Hello,

We build vacuum lifters for flat glass and sell them from our catalogue to glaziers and small glass works. We need a heavy-duty vacuum suction cup for them, in two versions, 1,000 of each a year. One is for cutting shops, where oil gets on the cups. The other is for setting finished panes outdoors. It lives in the sun and must leave no dark marks on the glass.

At 60 kPa of vacuum, one cup has to carry 470 N under a level sheet, or 235 N along an upright one. Upright sheets are always clean and dry. We want four times either load before the cup lets go. An upright sheet must not swing on the cup, and no metal may touch the glass, even when the cup is overloaded.

Each cup has to stay within a circle of 255 mm. From our holder's face to the free edge of the cup we have 30 mm, because the lifter reaches between racked sheets. One cup may weigh 1.2 kg.

The same cup must fit both of our holders. One has a flat flange, 80 mm across, with four tapped M5 holes on a 37 mm circle. The other is a plain M16 x 1.5 threaded stem on the cup's centre line. Fasteners come from our stores.

Vacuum arrives through a polyurethane tube, 6 mm outside and 4 mm inside, which comes straight down beside the flange. The pump moves 60 litres a minute, and the cup should grip within two seconds of touching the sheet. Glass chips must not reach the pump. If the pump stops, the cup may lose at most 10 kPa in five minutes.

Please tell us what you would propose.

**Design reasoning**

**How large a circle must hold vacuum**

Four times 470 N is 1,880 N. At 60 kPa that needs 1,880 / 0.06 = 31,300 mm², a sealed circle of 200 mm. Such a circle gives 1,885 N.

On an upright sheet the same 1,885 N presses the glass to the cup, and friction carries the weight. The working 235 N needs a friction coefficient of 0.125. Four times that load needs 0.5, which clean, dry glass on rubber should give but which has to be tested.

Four small cups on one plate could share the area, each sealing on 100 mm. Inside the 255 mm circle, four equal cups can be at most 105 mm across, which leaves under 3 mm of lip outside each seal. One large cup has room for a proper lip. Its free lip is 230 mm across, 15 mm a side outside the 200 mm circle.

**A soft lip to seal, a hard face to carry**

A bellows would follow curved glass, but the sheets are flat and an upright one must not swing. The cup therefore has a single short lip that folds away until the sheet rests on a rubber face backed by metal.

A smooth face would seal itself around the port. Vacuum would then act only on the port's 18 mm pocket, and 0.06 x 254 mm² is 15 N. So the face carries 14 half-round ring ribs, 3 mm wide and 1.5 mm high. Ten radial channels, 6.5 mm wide at the floor, break them and join the grooves.

A fifteenth rib, at 91 mm radius, is unbroken and only 1 mm high. It stays clear of the seated sheet so that vacuum reaches the lip. If it sealed, the circle would shrink to 182 mm and the pull to 1,560 N.

The free lip lies 25 mm below the mounting face and the rib tops 15 mm below, so the lip folds by 10 mm. Folding it is estimated to take 630 to 890 N in nitrile and less in silicone. The 1,885 N available covers that, but the ribs seat only at a third to a half of full vacuum. The lifter must wait for the full 60 kPa before it lifts.

The lip tapers from about 6.5 mm at its root to 2 mm at a rounded tip. Its root starts from the floor of the face, 1.5 mm behind the rib tops, so the sheet seats on the ribs and not on the root. The inside of the root stretches as the lip folds, so it has a 5 mm blend.

**Two rubbers from one shape**

Nitrile at 60 Shore A withstands cutting oil. Silicone at 55 Shore A withstands sun and contains no carbon black to mark a pane. Both pads have the same shape, so one compression mould serves both. A single cavity suits 2,000 pads a year.

A cover stretched over the plate could be changed by the user. But air creeping between cover and plate would push them apart with up to 0.06 x 28,350 mm² = 1,700 N. The pad is instead cured onto primed metal and wraps the plate's edge. The price is that a worn cup is replaced whole.

**The plate and its 11 mm**

The plate is aluminium 6061-T6 and weighs 0.71 kg (262 cm³ at 2.7). The same plate in steel would weigh 2.1 kg, far over the limit.

The thickness comes from what meets inside it. The tube fitting enters 6 mm from the back and the strainer 3.5 mm from the front, which leaves 1.5 mm between them. At the screws, a 6 mm counterbore leaves 5 mm of metal. The centre thread keeps six full turns.

For bending, take half the 1,885 N at its 42 mm lever, which gives 40 N·m. On the section through the port and two screw holes, about 97 mm of metal remains at full thickness. The average stress is 6 x 40,000 / (97 x 11²) = 20 MPa. Five times that beside a hole would still be well under the 276 MPa yield.

The back steps down from a 147 mm mounting face to a bare flange 3 mm lower, where the mould shuts at 180 mm. The rubber's shoulder stays 2.5 mm below the mounting face. Beyond the flange, a rim 190 mm across and 5 mm thick is buried in the rubber. Its edges are rounded to 1.5 mm because the rubber flexes around them.

A die casting would need its own tool for 2,000 plates a year, would still need facing and tapping, and could leak through its pores. The plate is cut from 12.7 mm rolled stock, turned on both sides, then drilled and tapped.

**Five holes that must not leak**

Blind threads in the back would be tight by nature, but the holder's flange is itself tapped. Its M5 screws must therefore pass through from the working face. Each clamps a bonded seal, a steel ring with a rubber lip, on a bare metal floor. At 3 N·m a screw pulls about 3,000 N. On the ring's 27 mm² that is 110 MPa, which the aluminium bears.

Rubber lines each counterbore and narrows from 10 to 8.7 mm. It grips the 9 mm seal, so the seal stays in until the screw arrives. Seal and screw head together are 6 mm deep and end flush with the plate.

The M16 x 1.5 thread runs right through. A stem closes it with sealant, and the four screws then take nuts. Under the flat flange, a short taper plug goes in from the working face.

**Air in, chips out**

The centre belongs to the stem, so the port sits 53 mm out. The fitting's hexagon then clears the 80 mm flange by over 6 mm. The fitting is a bought straight push-in type with an R1/8 thread for 6 mm tube, and it stands 13 mm above the mounting face.

A bought G1/8 strainer with stainless gauze closes the port from the glass side. Its screwdriver slot is also the inlet: 1.6 x 7.2 plus two ends of 1.6 x 0.8 makes 14 mm², against 12.6 mm² in the tube. The gauze has 0.1 mm openings between 0.065 mm wires, which leaves 37% of the 7.2 mm bore open. That is 15 mm², so the gauze is no narrower than the slot. The port's pocket cuts four ribs and so opens into the grooves.

A stopped pump would let air back through the tube, and the sheet would fall. Each cup therefore comes with a bought in-line non-return valve for 6 mm tube, with a rubber seat. It is packed loose and goes into the cup's tube on the lifter, so the model leaves it out. The lifter's air release and vacuum gauge must both be on the cup's side of it. From the pump's side, the release could not free the sheet and the gauge would not show what the cup holds.

**Building and servicing a cup**

1. Machine the plate, mask the back, threads and seal seats, then blast and prime the rest.
2. Plug the holes, lay the plate in the mould and cure the pad onto it.
3. Trim the flash at the lip's outer edge, away from the sealing cone.
4. Screw in the fitting with sealant, then the strainer, and press in the four seals.
5. Shut the five mounting holes, test the cup on glass with its non-return valve in the tube, and box the two together.

Fitting and strainer unscrew for cleaning or replacement.

**Check against the brief**

- Level sheet, 470 N with a factor of four: 1,885 N by calculation. To be tested, since it needs the folded lip to seal on at least 200 mm. The estimate is 209 mm. Above about 1,000 N (1,885 less the lip's 890) the sheet also leaves the ribs, and the lip alone holds it.
- Upright sheet, 235 N with a factor of four: to be tested; it needs friction of 0.5.
- No swing: the sheet rests on ribs backed by the plate. To be tested under load.
- No metal on the glass: met. The strainer is the nearest metal, 2.2 mm behind the rib tops. With the ribs squashed flat, 0.7 mm remains. The holder's stem must end inside the plate.
- 255 mm circle: met, 230 mm free and about 2 x (96 + 20.8 + 1) = 236 mm with the lip folded flat.
- 30 mm depth: met, 25 mm.
- 1.2 kg: met, about 0.95 kg with 0.23 kg of rubber.
- Both holders and the tube: met. Four 5.5 mm holes on a 37 mm circle take the flange's M5 screws, and the M16 x 1.5 thread takes the stem. The fitting takes the 6 mm tube 53 mm out, beyond the flange's 40 mm radius.
- Fasteners: met. The screws, nuts and taper plug are left to the customer's stores, and the cup brings only the bonded seals.
- Grip in two seconds: to be tested. About 0.4 litres at 1 litre a second takes 0.4 x ln(101/41) = 0.4 s, before losses in the tube and its non-return valve.
- Chips kept from the pump: to be tested with chips from a cutting table. The gauze stops what is wider than 0.1 mm, but finer dust and thin slivers may pass. It will need cleaning.
- 10 kPa in five minutes: to be tested on every cup, with the pump stopped. The non-return valve shuts the way back through the pump, but little may leak elsewhere. The seated cup holds only about 35 ml, so 10 kPa is lost once 35 x 10 / 101 = 3.5 ml of outside air has come in past the lip, the joints and the valve together. The hold also depends on the customer fitting the valve and shutting all five holes. Glass dust that passes the gauze can settle on the valve's seat and make it leak, so the customer must repeat the test regularly in use and replace a valve that leaks.
- Oil, sun and marking: to be tested on both rubbers.
- 1,000 of each a year: the processes suit it; not costed.

The fatigue life of the lip is unknown. It bends at its root on every lift, so a cycling test comes first.

design.py (build123d, millimetres) builds the pieces and their assembly, and ends with product, the parts list, where each made piece names the folder of its shop programs. Its other words: bodies: what moves as one, the first standing still; joins: how the copies of a body hold; joints: a tree, each at 0 in the pose drawn; after: joints that move first; holds_by: the pair that keeps a setting, or hand, or load; loose: taken away before the rest moves; flexible: thin and springy; stops: copies that meet at the end of a range; order: each copy with the way it comes from, and how far; show: about six seconds of the product at work; stands: false if it is held, hung or bolted down; mounted: what a wall, door or bench holds; bends: pressed aside as the other moves; part_of: the larger machine; carries: the load of its use; yearly: how many are made in a year; spec: the ratings, loads, sizes and flows of such a product; turn: leaves its place by turning; drives: what moves each axis; tools: tool points with their payload.

FILE: design.py
"""Each cup is a turned aluminium plate with a ribbed rubber pad cured onto it, a push-in fitting for the vacuum tube
a strainer in the port, and a bonded seal for each of the holder's four screws.
The plate and the pad of a cup have z = 0 on the mounting face, the lip toward -z and the port on +x."""
from functools import cache
from math import acos, asin, atan2, cos, degrees, pi, radians, sin, tan

from build123d import *


# Plate
STEP_D = 147                # mounting face
STEP_H = 3
FLANGE_D = 180              # the metal is bare out to here
PLATE_T = 11
RIM_D = 190                 # edge buried in the rubber
RIM_T = 5
RIM_R = 1.5                 # the rubber wraps the rim and flexes round these edges
EDGE = 0.3                  # chamfer on the turned edges
CORNER_R = 0.4              # in the turned inside corners
# The cup is sold with its five mounting holes empty; the holder's fasteners shut them. Four screws ISO 4762 M5 go in from the
# working face, seat on the bonded seals and draw the plate against the holder's flat flange. The centre thread takes a holder's
# stem with sealant (the four screws then take nuts), or else a taper plug DIN 906 M16 x 1.5: 8 long and screwed in from the
# working face, it ends inside the plate and leaves the mounting face flat. These fasteners are the holder's
STUD_D, STUD_PITCH = 16, 1.5                    # M16 x 1.5 through the plate, six full turns
STUD_MOUTH = 17.5
BOLTS, BOLT_PCD = 4, 37
BOLT_HOLE = 5.5                                 # clearance for M5, ISO 273
BOLT_MOUTH = 7
RECESS_D, RECESS_DEPTH = 12, 6                  # counterbore with a bare metal floor; seal and screw head end flush with the underside
PORT_R = 53
PORT_D, PORT_PITCH = 9.728, 0.907               # Rp1/8 to ISO 7-1
PORT_MOUTH = 10.4

# Pad
LIP_D = 230
HEIGHT = 25                 # mounting face to free lip
TIP_R = 1
TIP_LAND = 0.3              # straight band at the lip's edge, where the flash is trimmed
SHOULDER_D = 205
SHOULDER_R = 4
BEAD_H = 0.5                # the shoulder stands this much above the flange
CREASE_DEPTH = 10           # where the skirt leaves the shoulder
CREASE_R = 4
ROOT_D = 192                # the sealing cone starts from the floor of the face, so that the sheet seats on the ribs and not on the root
ROOT_R = 5                  # blend on the side of the root that stretches as the lip folds
SKIN = 2.5
RIBS, RIB_FIRST, RIB_PITCH = 15, 28, 4.5        # the outermost rib is unbroken
RIB_R = 1.5                 # half round
OUTER_RIB_H = 1             # stays clear of the seated sheet, so that the vacuum reaches the lip
CHANNELS, CHANNEL_W, CHANNEL_SLOPE = 10, 6.5, 20        # they join every ring groove to the port's pocket
STUD_OPENING = 19
BOLT_POCKET = 10
POCKET_FOOT = 8.7           # the counterbore's rubber lining narrows to this, and keeps the bonded seal in
PORT_POCKET = 18
LINING = 1                  # rubber on the floor of the port's pocket
BLEND = 0.5

FLANGE_Z = -STEP_H
RIM_Z = RIM_T - PLATE_T
FLOOR_Z = -PLATE_T - SKIN
RECESS_Z = RECESS_DEPTH - PLATE_T
TIP_RING, TIP_Z = LIP_D / 2 - TIP_R, TIP_R - HEIGHT
RIB_RADII = [RIB_FIRST + k * RIB_PITCH for k in range(RIBS)]
BOLT_SPOTS = [(BOLT_PCD / 2 * cos(radians(k * 360 / BOLTS)), BOLT_PCD / 2 * sin(radians(k * 360 / BOLTS))) for k in range(BOLTS)]

# Push-in fitting: R1/8 to ISO 7-1, for 6 x 4 tube to ISO 14743
TUBE_D, TUBE_BORE = 6, 4
SOCKET_D = TUBE_D + 0.1
FITTING_H = 13
THREAD_IN = 6
HEX_AF, HEX_FROM, HEX_TO = 11, 1, 9
NECK_D, NECK_TO = 10.4, 10.7
COLLAR_D, COLLAR_T = 10.6, 1.3
STROKE = FITTING_H - COLLAR_T - NECK_TO
CARTRIDGE_D, CARTRIDGE_Z = 9, 4.8               # bore for the three rings
SLEEVE_D, BARB_D, BARB_Z, BARB_H = 7.2, 7.8, 8, 0.6
GRIP_Z, GRIP_T, GRIP_TEETH = 6.6, 0.2, 8
TOOTH_ROOT_D, TOOTH_TIP_D, TOOTH_DROP, TOOTH_GAP = 7.8, 5.7, 0.9, 0.5
SEAL_BORE, SEAL_CORD, SEAL_ROOM = 5.5, 1.5, 1.9         # O-ring
TUBE_STOP_Z = -1
PLAY = 0.1

# Bonded seal for M5: a steel ring that bears the screw, with a rubber lip inside it
WASHER_BORE, WASHER_D, WASHER_T = 5.7, 9, 1
WASHER_RING, WASHER_LIP = 6.8, 0.4              # bore of the steel, and the lip's inner edge

# Screw-in strainer: G1/8 to ISO 228, seated in the port's countersink
DOME_D, DOME_H = 9, 1.8     # stays over 2 behind the rib tops
SLOT_W = 1.6                # takes the driver, and lets the air in
SLOT_DEPTH = 2.4
STRAINER_HEAD, STRAINER_IN = 10.2, 3.5
STRAINER_BORE, STRAINER_ROOM = 7.2, 3.7

NITRILE_PORT, NITRILE_RISE = -112, -80
SILICONE_PORT, SILICONE_RISE, SILICONE_LEAN = -17, -44, 10.6
SILICONE_AT = (-133, 26)
FITTING_TURN = -10          # where the taper thread draws tight
STRAINER_TURN = -20         # where the strainer seats
LIFT, SHIFT = 60, 130

CROWN_R, CROWN_Z = SHOULDER_D / 2 - SHOULDER_R, FLANGE_Z + BEAD_H - SHOULDER_R
SPAN = Vector(CROWN_R + PORT_R * cos(radians(NITRILE_RISE - NITRILE_PORT)) - COLLAR_D / 2 + EDGE, FITTING_H - EDGE - CROWN_Z)
NITRILE_LEAN = degrees(atan2(SPAN.Y, SPAN.X) - asin((SHOULDER_R - EDGE) / SPAN.length))
NITRILE_Z = CROWN_R * sin(radians(NITRILE_LEAN)) + CROWN_Z * cos(radians(NITRILE_LEAN)) + SHOULDER_R
SILICONE_Z = TIP_RING * sin(radians(SILICONE_LEAN)) - TIP_Z * cos(radians(SILICONE_LEAN)) + TIP_R
NITRILE = Pos(0, 0, NITRILE_Z) * Rot(Z=NITRILE_RISE) * Rot(Y=-NITRILE_LEAN) * Rot(Z=NITRILE_PORT - NITRILE_RISE) * Rot(X=180)
SILICONE = Pos(*SILICONE_AT, SILICONE_Z) * Rot(Z=SILICONE_RISE) * Rot(Y=-SILICONE_LEAN) * Rot(Z=SILICONE_PORT - SILICONE_RISE)
CUPS = [NITRILE, SILICONE]
PORTS = [cup * Pos(PORT_R, 0, 0) * Rot(Z=FITTING_TURN) for cup in CUPS]
INLETS = [cup * Pos(PORT_R, 0, -PLATE_T) * Rot(Z=STRAINER_TURN) * Rot(X=180) for cup in CUPS]
SEATS = [cup * Pos(x, y, RECESS_Z) * Rot(X=180) for cup in CUPS for x, y in BOLT_SPOTS]


def corners(sketch, *spots):
    """The corners of a sketch at those spots."""
    return [sketch.vertices().sort_by_distance(spot)[0] for spot in spots]


@cache
def plate_outside():
    """The plate's turned outside and its counterbores, before the through holes."""
    with BuildPart() as plate:
        with BuildSketch(Plane.XZ) as section:
            Polygon((0, 0), (0, -PLATE_T), (RIM_D / 2, -PLATE_T), (RIM_D / 2, RIM_Z), (FLANGE_D / 2, RIM_Z),
                    (FLANGE_D / 2, FLANGE_Z), (STEP_D / 2, FLANGE_Z), (STEP_D / 2, 0), align=None)
            chamfer(corners(section, (STEP_D / 2, 0)), EDGE)
            fillet(corners(section, (RIM_D / 2, RIM_Z), (RIM_D / 2, -PLATE_T)), RIM_R)
            fillet(corners(section, (STEP_D / 2, FLANGE_Z), (FLANGE_D / 2, RIM_Z)), CORNER_R)
        revolve(axis=Axis.Z)
        with Locations(-Plane.XY.offset(-PLATE_T)), PolarLocations(BOLT_PCD / 2, BOLTS):
            Hole(RECESS_D / 2, RECESS_DEPTH)
        chamfer([e for e in plate.edges().group_by(Axis.Z)[0] if round(2 * e.radius, 3) == RECESS_D], EDGE)
    return plate.part


def make_plate():
    with BuildPart() as plate:
        add(plate_outside())
        with Locations(Plane.XY, -Plane.XY.offset(-PLATE_T)):
            CounterSinkHole(STUD_D / 2, STUD_MOUTH / 2, PLATE_T, 90)
        with PolarLocations(BOLT_PCD / 2, BOLTS):
            CounterSinkHole(BOLT_HOLE / 2, BOLT_MOUTH / 2, PLATE_T, 90)
        with Locations(Pos(PORT_R, 0, 0), Pos(PORT_R, 0, -PLATE_T) * Rot(X=180)):
            CounterSinkHole(PORT_D / 2, PORT_MOUTH / 2, PLATE_T, 90)
    return plate.part


def tangent_point(start, centre, r, side):
    """Where a line from start touches the circle r about centre; side 1 keeps the circle on its right."""
    way = Vector(*start) - Vector(*centre)
    foot = Vector(*centre) + way.normalized().rotate(Axis.Z, -side * degrees(acos(r / way.length))) * r
    return foot.X, foot.Y


@cache
def pad_outside(tip_r=TIP_R):
    """The pad as the mould shapes it, with the plate's room still filled."""
    top, shoulder = FLANGE_Z + BEAD_H, SHOULDER_D / 2
    crease, root = (shoulder, -CREASE_DEPTH), (ROOT_D / 2, FLOOR_Z)
    tip_out = tangent_point(crease, (TIP_RING, TIP_Z + TIP_LAND), tip_r, 1)
    tip_in = tangent_point(root, (TIP_RING, TIP_Z), tip_r, -1)
    rib_in, rib_out = (RIB_RADII[-1] - RIB_R, FLOOR_Z), (RIB_RADII[-1] + RIB_R, FLOOR_Z)
    with BuildPart() as pad:
        # Shoulder, skirt, lip, outer rib and the floor of the face
        with BuildSketch(Plane.XZ) as section:
            with BuildLine():
                Polyline(tip_in, root, rib_out)
                ThreePointArc(rib_out, (RIB_RADII[-1], FLOOR_Z - OUTER_RIB_H), rib_in)
                Polyline(rib_in, (0, FLOOR_Z), (0, FLANGE_Z), (FLANGE_D / 2, FLANGE_Z))
                crown = JernArc((shoulder - SHOULDER_R, top), (1, 0), SHOULDER_R, -90)
                TangentArc(crown @ 0, (FLANGE_D / 2, FLANGE_Z), tangent=(-1, 0))
                Polyline(crown @ 1, crease, tip_out)
                land = Line((TIP_RING + tip_r, TIP_Z + TIP_LAND), (TIP_RING + tip_r, TIP_Z))
                TangentArc(land @ 0, tip_out, tangent=(0, 1))
                TangentArc(land @ 1, tip_in, tangent=(0, -1))
            make_face()
            fillet(corners(section, crease), CREASE_R)
            fillet(corners(section, root), ROOT_R)
            fillet(corners(section, rib_in, rib_out), BLEND)
        revolve(axis=Axis.Z)

        # Ring ribs, broken by the radial channels
        with BuildPart():
            with BuildSketch(Plane.XZ):
                with Locations(*[(r, FLOOR_Z) for r in RIB_RADII[:-1]]):
                    Circle(RIB_R)
            revolve(axis=Axis.Z)
            with BuildSketch(*[Plane.YZ.rotated((0, 0, k * 360 / CHANNELS + 90)) for k in range(CHANNELS)]):
                with Locations((0, FLOOR_Z)):
                    Trapezoid(CHANNEL_W + 4 * RIB_R * tan(radians(CHANNEL_SLOPE)), 4 * RIB_R, 90 - CHANNEL_SLOPE)
            extrude(amount=ROOT_D / 2, mode=Mode.SUBTRACT)

        # The centre, the port and the four bolt pockets open to the plate
        for spots, d, floor in (([(0, 0)], STUD_OPENING, -PLATE_T),
                                (BOLT_SPOTS, BOLT_POCKET, -PLATE_T),
                                ([(PORT_R, 0)], PORT_POCKET, -PLATE_T - LINING),
                                ([(PORT_R, 0)], PORT_MOUTH, -PLATE_T)):
            with BuildSketch(Plane.XY.offset(floor)):
                with Locations(*spots):
                    Circle(d / 2)
            extrude(amount=-HEIGHT, mode=Mode.SUBTRACT)
        with Locations((0, 0, -PLATE_T)), PolarLocations(BOLT_PCD / 2, BOLTS):
            Cone(BOLT_POCKET / 2, POCKET_FOOT / 2, RECESS_DEPTH, align=(Align.CENTER, Align.CENTER, Align.MIN), mode=Mode.SUBTRACT)
        mouths = pad.edges().filter_by(GeomType.CIRCLE).filter_by_position(Axis.Z, FLOOR_Z - 0.01, FLOOR_Z + 0.01)
        fillet([e for e in mouths if round(2 * e.radius, 3) in (STUD_OPENING, BOLT_POCKET)], BLEND)
    return pad.part


@cache
def make_pad():
    with BuildPart() as pad:
        add(pad_outside())
        add(plate_outside(), mode=Mode.SUBTRACT)
    return pad.part


def make_silicone_pad():
    return make_pad()


def make_nitrile_pad():
    return make_pad()


def make_fitting_body():
    # The R1/8 thread tapers and seals with PTFE; it is drawn parallel and bare
    seal_d, seal_z = SEAL_BORE + 2 * SEAL_CORD, CARTRIDGE_Z - SEAL_ROOM
    with BuildPart() as body:
        with BuildSketch(Plane.XY.offset(HEX_FROM)):
            RegularPolygon(HEX_AF / 2, 6, major_radius=False)
        extrude(amount=HEX_TO - HEX_FROM)
        with BuildSketch(Plane.XZ):
            slope = HEX_AF / 2 * tan(radians(30))
            Polygon((0, HEX_FROM), (NECK_D / 2, HEX_FROM), (NECK_D / 2 + HEX_AF / 2, HEX_FROM + slope),
                    (NECK_D / 2 + HEX_AF / 2, HEX_TO - slope), (NECK_D / 2, HEX_TO), (0, HEX_TO), align=None)
        revolve(axis=Axis.Z, mode=Mode.INTERSECT)
        with BuildSketch(Plane.XZ):
            Polygon((0, -THREAD_IN), (PORT_D / 2 - PORT_PITCH, -THREAD_IN), (PORT_D / 2, PORT_PITCH - THREAD_IN), (PORT_D / 2, HEX_TO),
                    (NECK_D / 2, HEX_TO), (NECK_D / 2, NECK_TO - EDGE), (NECK_D / 2 - EDGE, NECK_TO), (0, NECK_TO), align=None)
        revolve(axis=Axis.Z)
        with Locations((0, 0, NECK_TO)):
            for d, floor in ((CARTRIDGE_D, CARTRIDGE_Z), (seal_d, seal_z), (SOCKET_D, TUBE_STOP_Z), (TUBE_BORE, -THREAD_IN)):
                Hole(d / 2, NECK_TO - floor)
    return body.part


def turned(*section):
    with BuildPart() as ring:
        with BuildSketch(Plane.XZ):
            Polygon(*section, align=None)
        revolve(axis=Axis.Z)
    return ring.part


def tooth_z(d):
    """Height of the grip ring's upper side at that diameter."""
    return GRIP_Z + GRIP_T - TOOTH_DROP * (TOOTH_ROOT_D - d) / (TOOTH_ROOT_D - TOOTH_TIP_D)


def make_release_collar():
    """Its nose stands on the grip ring's teeth, which hold it out; pressed in, it spreads them."""
    under, nose_d = FITTING_H - COLLAR_T, (SOCKET_D + SLEEVE_D) / 2
    with BuildPart() as collar:
        add(turned((SOCKET_D / 2, tooth_z(nose_d)), (nose_d / 2, tooth_z(nose_d)), (BARB_D / 2, BARB_Z - BARB_H), (BARB_D / 2, BARB_Z), (SLEEVE_D / 2, BARB_Z),
                   (SLEEVE_D / 2, under), (COLLAR_D / 2, under), (COLLAR_D / 2, FITTING_H), (SOCKET_D / 2, FITTING_H)))
        fillet(collar.edges().group_by(Axis.Z)[-1], EDGE)
    return collar.part


def make_guide_ring():
    # Guides the collar, catches its barb and holds the grip ring down
    slide, skirt, foot = SLEEVE_D / 2 + PLAY / 2, BARB_D / 2 + PLAY, GRIP_Z + GRIP_T
    return turned((skirt, foot), (CARTRIDGE_D / 2, foot), (CARTRIDGE_D / 2, NECK_TO), (slide, NECK_TO), (slide, BARB_Z), (skirt, BARB_Z))


def make_grip_ring():
    # Sprung teeth that bite the tube
    root, tip, top = TOOTH_ROOT_D / 2, TOOTH_TIP_D / 2, GRIP_Z + GRIP_T
    with BuildPart() as ring:
        add(turned((tip, GRIP_Z - TOOTH_DROP), (root, GRIP_Z), (CARTRIDGE_D / 2, GRIP_Z), (CARTRIDGE_D / 2, top), (root, top), (tip, top - TOOTH_DROP)))
        with Locations((0, 0, GRIP_Z)):
            with PolarLocations((root + tip) / 2 - PLAY, GRIP_TEETH):
                Box(root - tip + PLAY, TOOTH_GAP, 4 * TOOTH_DROP, mode=Mode.SUBTRACT)
    return ring.part


def make_back_ring():
    # Carries the grip ring and keeps its teeth off the seal
    floor = CARTRIDGE_Z + 2 * GRIP_T
    return turned((SOCKET_D / 2, CARTRIDGE_Z), (CARTRIDGE_D / 2, CARTRIDGE_Z), (CARTRIDGE_D / 2, GRIP_Z), (TOOTH_ROOT_D / 2, GRIP_Z),
                  (TOOTH_ROOT_D / 2, floor), (SOCKET_D / 2, floor))


def make_tube_seal():
    # O-ring that the tube squeezes by a sixth
    with BuildPart() as seal:
        with Locations((0, 0, CARTRIDGE_Z - SEAL_ROOM + SEAL_CORD / 2)):
            Torus((SEAL_BORE + SEAL_CORD) / 2, SEAL_CORD / 2)
    return seal.part


def make_bonded_seal():
    # Its lip is drawn pressed flush with the ring
    lip = (WASHER_T - WASHER_LIP) / 2
    return turned((WASHER_BORE / 2, lip), (WASHER_RING / 2, 0), (WASHER_D / 2, 0), (WASHER_D / 2, WASHER_T),
                  (WASHER_RING / 2, WASHER_T), (WASHER_BORE / 2, WASHER_T - lip))


def make_strainer():
    # The gauze across its bore keeps glass chips out of the tube; it is left undrawn
    sink = (PORT_MOUTH - PORT_D) / 2
    with BuildPart() as strainer:
        with BuildSketch(Plane.XZ):
            with BuildLine():
                Polyline((0, DOME_H), (0, STRAINER_ROOM - STRAINER_IN), (STRAINER_BORE / 2, STRAINER_ROOM - STRAINER_IN),
                         (STRAINER_BORE / 2, -STRAINER_IN), (PORT_D / 2 - PORT_PITCH / 2, -STRAINER_IN), (PORT_D / 2, PORT_PITCH / 2 - STRAINER_IN),
                         (PORT_D / 2, -sink), (STRAINER_HEAD / 2, (STRAINER_HEAD - PORT_MOUTH) / 2), (STRAINER_HEAD / 2, 0), (DOME_D / 2, 0))
                TangentArc((0, DOME_H), (DOME_D / 2, 0), tangent=(1, 0))
            make_face()
        revolve(axis=Axis.Z)
        with Locations((0, 0, DOME_H)):
            Box(PORT_POCKET, SLOT_W, 2 * SLOT_DEPTH, mode=Mode.SUBTRACT)
    return strainer.part


def point(place, x=0, y=0, z=0):
    return tuple((place * Pos(x, y, z)).position)


def up(place):
    return tuple(Plane(place).z_dir)


def down(place):
    return tuple(-Plane(place).z_dir)


if __name__ == "__main__":
    plate, body, collar = make_plate(), make_fitting_body(), make_release_collar()
    guide, grip, back, seal = make_guide_ring(), make_grip_ring(), make_back_ring(), make_tube_seal()
    washer, strainer = make_bonded_seal(), make_strainer()
    assembly = Compound(children=[
        *[cup * plate for cup in CUPS],  # Plate
        NITRILE * make_nitrile_pad(),  # Nitrile pad-1
        SILICONE * make_silicone_pad(),  # Silicone pad-1
        *[port * body for port in PORTS],  # Fitting body
        *[port * seal for port in PORTS],  # Tube seal
        *[port * back for port in PORTS],  # Back ring
        *[port * grip for port in PORTS],  # Grip ring
        *[port * guide for port in PORTS],  # Guide ring
        *[port * collar for port in PORTS],  # Release collar
        *[seat * washer for seat in SEATS],  # Bonded seal
        *[inlet * strainer for inlet in INLETS],  # Strainer
    ])

VACUUM_KPA, SEALED_D, SAFETY = 60, 200, 4
WORKING_PULL = round(VACUUM_KPA / 1000 * pi / 4 * SEALED_D**2 / SAFETY, -1)

RISE = Vector(1, 0, 0).rotate(Axis.Z, SILICONE_RISE)
SWING_AXIS = Vector(0, 1, 0).rotate(Axis.Z, SILICONE_RISE)
CHORD = RISE * -SHIFT + Vector(0, 0, HEIGHT - SILICONE_Z)
SWING_AT = SILICONE.position + CHORD / 2 + SWING_AXIS.cross(CHORD) / (2 * tan(radians(SILICONE_LEAN / 2)))

FITTING = "push-in fitting, straight, R1/8 for 6 mm tube"
FITTING_PARTS = ["Fitting body", "Tube seal", "Back ring", "Grip ring", "Guide ring"]
PADS = ["Nitrile pad-1", "Silicone pad-1"]
RUBBERS = ["nitrile", "silicone"]


def bolt_seals(n):
    return [f"Bonded seal-{(n - 1) * BOLTS + k + 1}" for k in range(BOLTS)]


def cup_steps(n):
    return [{"put": [f"Plate-{n}"]},
            {"put": [PADS[n - 1]], "from": down(CUPS[n - 1]), "travel": HEIGHT},
            {"put": [f"{part}-{n}" for part in [*FITTING_PARTS, "Release collar"]], "from": up(CUPS[n - 1]), "travel": 20},
            {"put": [f"Strainer-{n}"], "from": down(CUPS[n - 1]), "travel": HEIGHT},
            {"put": bolt_seals(n), "from": down(CUPS[n - 1]), "travel": HEIGHT}]


product = {
    "name": "Heavy-duty vacuum cup, in silicone and in nitrile",
    "yearly": 1000,     # of each rubber
    "part_of": "vacuum lifter for glass",
    "stands": False,
    "mounted": ["Plate-1"],
    "pieces": {
        "Plate": {"folder": "plate", "material": "aluminium 6061-T6", "finish": "aluminium"},
        "Silicone pad": {"folder": "silicone_pad", "material": "silicone", "finish": "#e4eaf4 rubber"},
        "Nitrile pad": {"folder": "nitrile_pad", "material": "rubber NBR", "finish": "black rubber"},
        "Fitting body": {"bought": FITTING, "material": "brass C360", "finish": "nickel",
                         "threads": [{"male": True, "d": PORT_D, "pitch": PORT_PITCH, "from": [0, 0, HEX_FROM], "to": [0, 0, -THREAD_IN]}]},
        "Release collar": {"bought": FITTING, "material": "acetal (POM)", "finish": "#2f6df0 plastic"},
        "Guide ring": {"bought": FITTING, "material": "acetal (POM)", "finish": "white plastic"},
        "Grip ring": {"bought": FITTING, "material": "stainless spring steel 301", "finish": "stainless steel", "flexible": True},
        "Back ring": {"bought": FITTING, "material": "acetal (POM)", "finish": "white plastic"},
        "Tube seal": {"bought": FITTING, "material": "rubber NBR", "finish": "black rubber"},
        "Bonded seal": {"bought": "bonded washer M5, 5.7 x 9 x 1, steel with NBR lip", "material": "mild steel S235", "finish": "zinc steel"},
        "Strainer": {"bought": "screw-in strainer G1/8, slotted, with 0.1 mm stainless gauze", "material": "brass C360", "finish": "nickel",
                     "threads": [{"male": True, "d": PORT_D, "pitch": PORT_PITCH, "from": [0, 0, (PORT_D - PORT_MOUTH) / 2], "to": [0, 0, -STRAINER_IN]}]},
    },
    "bodies": {
        **{f"{rubber} cup": [f"Plate-{n}", PADS[n - 1], f"Strainer-{n}", *bolt_seals(n), *[f"{part}-{n}" for part in FITTING_PARTS]]
           for n, rubber in enumerate(RUBBERS, 1)},
        **{f"{rubber} collar": [f"Release collar-{n}"] for n, rubber in enumerate(RUBBERS, 1)},
    },
    "joins": [*[[pad, f"Plate-{n}", "overmould"] for n, pad in enumerate(PADS, 1)],
              *[[washer, pad, "press"] for n, pad in enumerate(PADS, 1) for washer in bolt_seals(n)],      # held captive until the holder's screws clamp them
              *[[f"Guide ring-{n}", f"Fitting body-{n}", "press"] for n in (1, 2)]],      # pressed in as sold, drawn without its interference
    "drives": [],       # sold with none: the lifter moves the cup, and its pump draws the vacuum
    "joints": [
        {"name": "carry", "type": "turn-slide", "on": "nitrile cup", "moves": "silicone cup", "loose": True,
         "at": tuple(SWING_AT), "axis": [0, 0, 1], "about": tuple(SWING_AXIS),
         "range": {"slide": [0, LIFT], "turn": [0, SILICONE_LEAN]}, "after": {"carry.slide": LIFT}},
        *[{"name": f"{rubber} release", "type": "slide", "on": f"{rubber} cup", "moves": f"{rubber} collar",
           "at": point(PORTS[n - 1], z=FITTING_H), "axis": down(PORTS[n - 1]), "range": [0, STROKE],
           "holds_by": [f"Grip ring-{n}", f"Release collar-{n}"]} for n, rubber in enumerate(RUBBERS, 1)],
    ],
    "stops": [{"joint": f"{rubber} release", "at": at, "between": [f"Release collar-{n}", f"Guide ring-{n}"]}
              for n, rubber in enumerate(RUBBERS, 1) for at in (0, STROKE)],
    "bends": [[f"Grip ring-{n}", f"Release collar-{n}"] for n in (1, 2)],
    "order": [
        {"group": "nitrile cup", "steps": cup_steps(1)},
        {"put": ["@nitrile cup"], "from": [0, 0, 1], "travel": LIFT},
        {"group": "silicone cup", "steps": cup_steps(2)},
        {"put": ["@silicone cup"], "from": [0, 0, 1], "travel": LIFT},
    ],
    "show": [
        {"move": {"carry.slide": LIFT}, "seconds": 0.8},
        {"move": {"carry.turn": SILICONE_LEAN}, "seconds": 0.9},
        {"move": {"carry.slide": 0}, "seconds": 1},
        {"move": {"carry.slide": LIFT}, "seconds": 1},
        {"move": {"carry.turn": 0}, "seconds": 0.8},
        {"move": {"carry.slide": 0}, "seconds": 0.7},
        {"move": {"silicone release": STROKE}, "seconds": 0.4},
        {"move": {"silicone release": 0}, "seconds": 0.4},
    ],
    "tools": [{"on": pad, "at": point(cup, z=FLOOR_Z - RIB_R), "payload_kg": round(WORKING_PULL / 9.81)} for pad, cup in zip(PADS, CUPS)],
    "carries": [{"on": [PADS[0]], "newtons": WORKING_PULL, "way": down(NITRILE)},
                {"on": [PADS[0]], "newtons": WORKING_PULL / 2, "way": tuple(Plane(NITRILE).x_dir)}],
    "spec": {
        "grams": 2000,
        "mates": [["Plate-2", f"M{STUD_D}x{STUD_PITCH}"], ["Plate-2", f"PCD {BOLT_PCD}"]],
        # Air comes from the lip over the outer rib, along the channels and grooves; it is listed from the port's pocket on
        "flows": [{"of": "air", "bar": -VACUUM_KPA / 100, "in": point(port, z=FLOOR_Z), "out": point(port, z=FITTING_H - 1), "bore": TUBE_BORE} for port in PORTS],
    },
}
